We supply wear parts to job shops that run small machining centres with BT30 tool holders. They need a pull stud: the knobbed bolt that screws into the small end of the holder, so that the spindle's gripper can draw it into the taper.

1. Volume: 10,000 a year. The maker is a general metal-parts firm with turning, milling, grinding, presses and heat treatment, and has outside suppliers for forgings, castings, sintered parts, springs, seals and coatings.
2. Gripper: MAS 403 P30T type I. Above the holder's end face, the top is at 23 ± 0.1 mm and the outer edge of the 45° pulling face at 18 ± 0.1 mm. Knob 11 mm and neck 7 mm, each +0/-0.1 mm. The fingers need the 7 mm neck from 9 mm upwards.
3. Holder: right-hand M12 x 1.75 6H thread under a 12.5 H8 counterbore at least 5 mm deep. Full thread starts within 8 mm of the end face; the hole is free to 22 mm. The end face is 17.6 mm across, and nothing may project beyond it. The counterbore's mouth may be sharp, yet the stud must seat fully.
4. Pull: 5 kN in service. No yielding at 12.5 kN.
5. Life: one million tool changes, within a three-year replacement interval.
6. Tool change: the holder may arrive 1 mm off centre. The drawbar pushes on the stud's top to free the taper.
7. Fitting: a 13 mm spanner (ISO 691), at most 20 N·m on clean, dry threads; more swells the taper. The joint must stay closed under the service pull.
8. Speed: up to 20,000 rpm.
9. Coolant does not run through these holders. The stud must not open a passage through itself.
10. Environment: oil mist, coolant splash and storage. It must not rust when lightly oiled.

# The design

## What the pull asks for

The gripper and the holder fix most of the outline: the knob, the neck, the pulling height, the thread and the counterbore. My freedom lies between them, in how the stud seats, how it takes the wrench and how it survives repeated pulling.

The 7 mm neck has an area of π/4 x 7² = 38.5 mm². The service pull puts 5,000 / 38.5 = 130 MPa in it, and the 12.5 kN pull 325 MPa. I can't thicken it, so material and smooth changes of section must do the work. Cutting torque goes through the taper and drive keys, so the stud's only torsion comes from tightening.

## One solid piece

A bored stud is the usual alternative, with a seal on its shank. A 2.5 mm bore would cut the neck to 33.6 mm² and raise the service stress to 149 MPa. It would also open the passage that the brief forbids. With no coolant to carry, solid wins.

The gripping surfaces must resist wear, while the middle must not snap. Steel hardened right through to knob hardness would be brittle in the neck; a tough steel left softer would wear at the fingers. I choose case-hardening steel 20MnCr5, with a case of about 58 HRC and 0.5 mm deep after grinding. Thread and relief are masked during carburising, so their roots stay tough.

## A seat that lands on a sharp-edged holder

A 16.5 mm flange stops the stud on the holder's end face and sets the pulling height. It stays inside the 17.6 mm face. A pilot of 12.49 mm, the middle of h7, centres the stud in the counterbore. It is 4 mm long, so it cannot touch bottom at 5 mm.

Pilot and seat are both ground, and a grinding wheel leaves a radius where they meet. A 0.3 mm radius there would stop a sharp counterbore edge about 0.25 mm short of the seat, and the ±0.1 mm height would be lost. So a round groove of R0.75 slants into the corner. It goes down to 11.2 mm diameter and 0.1 mm into the seat, and the counterbore's edge then stands 0.09 mm clear of metal.

The groove leaves 2.4 mm of cylindrical pilot land and a seat ring from 13.6 to 16.1 mm, about 57 mm² in area.

## Where the wrench goes

A 13 mm hexagon through the full flange looks simple. Its faces would lie 6.5 mm from the axis, but the seat only begins at 6.8 mm, so the ring would be broken at six places. Two flats cut right through would break it at two.

I cut two opposite flats, 12.85 mm apart, and stop them at a ledge 1.2 mm above the seat. The seat stays a full ring, and two faces need less milling than six. The flats are open towards the knob, which at 11 mm lets a two-flat stud socket pass over it. An ordinary hexagon socket does not fit over the round part of the flange. The flange is 4.5 mm thick. After the 0.5 mm ledge radius and the 0.3 mm top chamfer, each flat has 2.5 mm of straight height.

## Knob and neck

The knob's top 2.8 mm is a cone of 30° a side. It narrows the radius by 2.8 x tan 30° = 1.6 mm, enough to find the gripper when the holder is 1 mm off centre. The flat top left for the drawbar is 7.3 mm across, less a 2.65 mm centre hole. That is 36 mm², so even a push as large as the service pull gives only about 140 MPa.

An R2 blend joins the pulling face to the neck. It uses the inner 0.6 mm of the face's 2 mm radial width and leaves straight 45° cone from 8.2 to 11 mm diameter. At the flange, an R2.7 fillet leads the pull outwards. Both spread the stress where the section changes.

The lower neck stays as turned, at 7.3 mm. The wheel takes 0.15 mm a side above it, and the 7 mm neck begins at 8.15 mm, below the fingers' 9 mm limit.

## Thread and preload

The M12 thread is 12 mm long and ends 20 mm below the seat, 2 mm short of the hole's free depth. After the 1.3 mm tip chamfer, 10.7 mm of full thread remains, about six turns. Between thread and pilot is a relief, 9.5 mm in diameter and 4 mm long with its 30° ramp. That is over two pitches for the threading tool to run out, and the relief lies below the thread's root.

At 20 N·m, with a friction factor of 0.2, the preload is 20 / (0.2 x 0.012) = 8.3 kN. This exceeds the 5 kN pull, so the flange stays closed at that friction. At a factor of 0.33 only 5 kN would be left, and degreased steel can come near that, so the preload must be measured before release. The relief's 70.9 mm² carries 118 MPa from preload. At 12.5 kN the seat may open, and the relief then carries the whole pull at 176 MPa. The neck remains the weakest section.

## From bar to ground stud

A cold-headed or forged blank would save steel, since a 17 mm bar of this length weighs about 77 g and the stud 30 g. But neck and relief both lie between larger diameters, where a punch moving along the axis cannot form them. Both would still be turned, and at 10,000 a year I prefer to turn everything from bar.

- **First holding:** pilot, seat, groove and thread, so that they share an axis.
- **Second holding:** the stud is gripped by its thread and pilot, and the knob, neck and fillet are turned.
- **Milling and tumbling:** both flats are cut, then the edges deburred.
- **Hardening:** carburise, quench and temper.
- **Grinding:** pilot, seat, neck, pulling face, knob band and lead-in, between 60° centre holes in both ends. The holes are blind, 3 mm deep, and the upper one ends well above the neck.
- **Blackening and oiling:** the layer is about 1 µm, so the ground fits survive.

The bar is bought in, and an outside coating supplier does the blackening. There is nothing to assemble.

## Fitting it to the holder

The user cleans and degreases the threads and seat, and clamps the holder in a fixture. The stud is run in by hand until the flange lands, then tightened over the flats to 20 N·m. A gap under the flange means dirt or damage. A light film of oil goes on the exposed surfaces afterwards.

## Check against the brief

1. **10,000 a year:** suited to bar turning; cost is not worked out.
2. **Gripper:** met in nominal size, with 23, 18, 11 and 7 mm and 45°. The tolerances rest on turning for the top and grinding for the rest, and are to be measured. Finger contact beside the R2 blend is to be tried in a gripper.
3. **Holder:** met. The flange is 16.5 mm, the reach 20 mm, and a sharp edge clears by 0.09 mm.
4. **Pull:** to be tested. A notch factor of 2 on the neck's 325 MPa gives 650 MPa, against an estimated core yield of 800 MPa. The sharp inner corner of the grinding step may exceed that factor, so a proof pull must decide.
5. **One million changes:** to be tested. The small step where the ground neck meets the turned root has no radius at its inner corner, so cracks should be looked for there first. That corner needs a radius before release; the model has none yet.
6. **Tool change:** centring is met, with 1.6 mm of lead-in a side. The release push is to be tested, since its force is not given; the buyer has to name it first.
7. **Fitting:** the spanner fits with 0.15 mm play, and preload exceeds the service pull by 3.3 kN if the friction factor is 0.2. That the joint stays closed at a factor near 0.33 isn't shown. Strength at 20 N·m is to be tested at the ledge: a 0.5 mm case from both faces leaves little tough core in 1.2 mm. Its bending stress under preload is still to be worked out, and the ledge made thicker if that is too high.
8. **20,000 rpm:** to be tested for balance. The flats are opposite each other. At the loosest fit the stud can sit 0.0225 mm off centre, giving 0.030 kg x 0.0000225 m x (2,094 rad/s)² = 3 N.
9. **No passage:** met; both centre holes are blind.
10. **Rust:** to be tested. The black layer is thin and relies on its oil.

design.py (build123d, millimetres) builds the pieces and their assembly, and ends with product, the parts list, where each made piece names the folder of its shop programs. Its other words: bodies: what moves as one, the first standing still; order: each copy with the way it comes from, and how far; stands: false if it is held, hung or bolted down; mounted: what a wall, door or bench holds; part_of: the larger machine; yearly: how many are made in a year; spec: the ratings, loads, sizes and flows of such a product.

FILE: design.py
from math import radians, tan

from build123d import *


# Heights count from the seat, the underside of the flange; angles from the axis.
# Knob and neck, for a MAS 403 type I gripper
KNOB_D, TOP_Z, TOP_R = 11, 23, 0.4
LEAD_L, LEAD_ANGLE = 2.8, 30
PULL_Z, PULL_ANGLE = 18, 45
NECK_D, BLEND_R = 7, 2
# Turned root of the neck, below its ground length and a step wider
ROOT_D, ROOT_Z, ROOT_R = 7.3, 8, 2.7
# Flange, with flats for an ISO 691 spanner of 13
FLANGE_D, FLANGE_H, FLANGE_CHAMFER = 16.5, 4.5, 0.4
SPANNER, SPANNER_PLAY = 13, 0.15
LEDGE_H, LEDGE_R, FLAT_CHAMFER = 1.2, 0.5, 0.3
# Pilot, in the middle of h7, for the counterbore of a BT30 holder
COUNTERBORE_D, PILOT_PLAY, PILOT_L = 12.5, 0.01, 4
CORNER_R, EDGE_BREAK = 0.5, 0.2  # corners under flange and pilot
# Grinding undercut in both pilot and seat; it frees the wheel's corner and the counterbore's edge
UNDERCUT_D, SEAT_RECESS, UNDERCUT_ANGLE = 11.2, 0.1, 75
UNDERCUT_R = 0.75  # of the smallest round tool that reaches so far into the seat
# Thread M12 6g, ISO 261, right hand; drawn plain at its major diameter
THREAD_D, PITCH, THREAD_L = 12, 1.75, 12
SHANK_L, TIP_D = 20, 9.4
RELIEF_D, RELIEF_R, RAMP_ANGLE = 9.5, 1, 30
# Centre holes, ISO 866 A 1.25
CENTRE_MOUTH, CENTRE_ANGLE = 2.65, 30
CENTRE_D, CENTRE_DEPTH, POINT_ANGLE = 1.25, 3, 59  # blind end


def cone_length(large, small, angle):
    return (large - small) / 2 / tan(radians(angle))


FLATS = SPANNER - SPANNER_PLAY
PILOT_D = COUNTERBORE_D - PILOT_PLAY
TOP_D = KNOB_D - 2 * LEAD_L * tan(radians(LEAD_ANGLE))
NECK_Z = PULL_Z - cone_length(KNOB_D, NECK_D, PULL_ANGLE)
THREAD_Z = THREAD_L - SHANK_L
RELIEF_Z = THREAD_Z + cone_length(THREAD_D, RELIEF_D, RAMP_ANGLE)
UNDERCUT_Z = SEAT_RECESS - UNDERCUT_R

# Corners of the turned outline from tip to top: diameter, height, corner radius
THREAD_END = [
    (TIP_D, -SHANK_L, 0),
    (THREAD_D, -SHANK_L + cone_length(THREAD_D, TIP_D, 45), 0),
    (THREAD_D, THREAD_Z, 0),
    (RELIEF_D, RELIEF_Z, RELIEF_R),
    (RELIEF_D, -PILOT_L, CORNER_R),
]
PILOT = [
    (PILOT_D - 2 * EDGE_BREAK, -PILOT_L, 0),
    (PILOT_D, -PILOT_L + EDGE_BREAK, 0),
    (PILOT_D, 0, 0),
]
FLANGE = [
    (FLANGE_D - 2 * EDGE_BREAK, 0, 0),
    (FLANGE_D, EDGE_BREAK, 0),
    (FLANGE_D, FLANGE_H - FLANGE_CHAMFER, 0),
    (FLANGE_D - 2 * FLANGE_CHAMFER, FLANGE_H, 0),
    (ROOT_D, FLANGE_H, ROOT_R),
]
KNOB = [
    (ROOT_D, ROOT_Z, 0),
    (NECK_D, ROOT_Z + cone_length(ROOT_D, NECK_D, 45), 0),
    (NECK_D, NECK_Z, BLEND_R),
    (KNOB_D, PULL_Z, 0),
    (KNOB_D, TOP_Z - LEAD_L, 0),
    (TOP_D, TOP_Z, TOP_R),
]


def make_pull_stud():
    outline = [(0, -SHANK_L, 0), *THREAD_END, *PILOT, *FLANGE, *KNOB, (0, TOP_Z, 0)]
    with BuildPart() as stud:
        # Turned body
        with BuildSketch(Plane.XZ) as section:
            Polygon(*[(d / 2, z) for d, z, _ in outline], align=None)
            for d, z, radius in outline:
                if radius:
                    fillet(section.vertices().sort_by_distance((d / 2, z))[0], radius)
        revolve(axis=Axis.Z)

        # Grinding undercut: a round groove that slants into the corner of pilot and seat
        with BuildSketch(Plane.XZ):
            root = Vector(UNDERCUT_D / 2 + UNDERCUT_R, UNDERCUT_Z)
            outward = Vector(0, -UNDERCUT_R).rotate(Axis.Z, UNDERCUT_ANGLE)
            SlotCenterPoint(root + outward, root, 2 * UNDERCUT_R)
        revolve(axis=Axis.Z, mode=Mode.SUBTRACT)

        # Centre holes for grinding, in the knob and in the tip
        with BuildSketch(Plane.XZ):
            for end, inward in ((TOP_Z, -1), (-SHANK_L, 1)):
                centre = [
                    (0, 0),
                    (CENTRE_MOUTH, 0),
                    (CENTRE_D, cone_length(CENTRE_MOUTH, CENTRE_D, CENTRE_ANGLE)),
                    (CENTRE_D, CENTRE_DEPTH - cone_length(CENTRE_D, 0, POINT_ANGLE)),
                    (0, CENTRE_DEPTH),
                ]
                Polygon(*[(d / 2, end + inward * depth) for d, depth in centre], align=None)
        revolve(axis=Axis.Z, mode=Mode.SUBTRACT)

        # Two wrench flats, which stop at a ledge above the seat and are chamfered along the top
        with BuildSketch(Plane.YZ):
            with Locations((FLATS / 2, LEDGE_H)):
                RectangleRounded(FLANGE_H, FLANGE_H, LEDGE_R, align=Align.MIN)
            with Locations((FLATS / 2, FLANGE_H - FLAT_CHAMFER)):
                Polygon((0, 0), (0, 2 * FLAT_CHAMFER), (-2 * FLAT_CHAMFER, 2 * FLAT_CHAMFER), align=None)
            mirror(about=Plane.YZ)
        extrude(amount=FLANGE_D / 2, both=True, mode=Mode.SUBTRACT)
    return stud.part


if __name__ == "__main__":
    assembly = Compound(children=[
        Location((0, 0, SHANK_L)) * make_pull_stud(),  # Pull stud-1
    ])

MATERIAL = "case-hardening steel 20MnCr5"
PROOF_PULL = 2.5 * 5000  # N, 2.5 times the pull of a BT30 drawbar

product = {
    "name": "BT30 pull stud, MAS 403 P30T-1",
    "yearly": 10000,
    "pieces": {
        "Pull stud": {
            "folder": "pull_stud",
            "material": MATERIAL,
            "finish": "blackened steel",
            "threads": [{"male": True, "d": THREAD_D, "pitch": PITCH, "from": [0, 0, -SHANK_L], "to": [0, 0, THREAD_Z]}],
        },
    },
    "bodies": {"stud": ["Pull stud-1"]},
    "order": [{"put": ["Pull stud-1"]}],
    "stands": False,
    "mounted": ["Pull stud-1"],  # held by its thread in the tool holder, at 20 N m
    "part_of": "BT30 tool holder",
    "spec": {
        "size": [FLANGE_D, FLANGE_D, SHANK_L + TOP_Z],
        "grams": 30,
        "mates": [["Pull stud-1", "BT30 pull stud"], ["Pull stud-1", "M12"]],
        "loads": [{"on": "Pull stud-1", "newtons": PROOF_PULL, "way": [0, 0, 1], "at": [0, 0, SHANK_L + PULL_Z]}],
    },
}
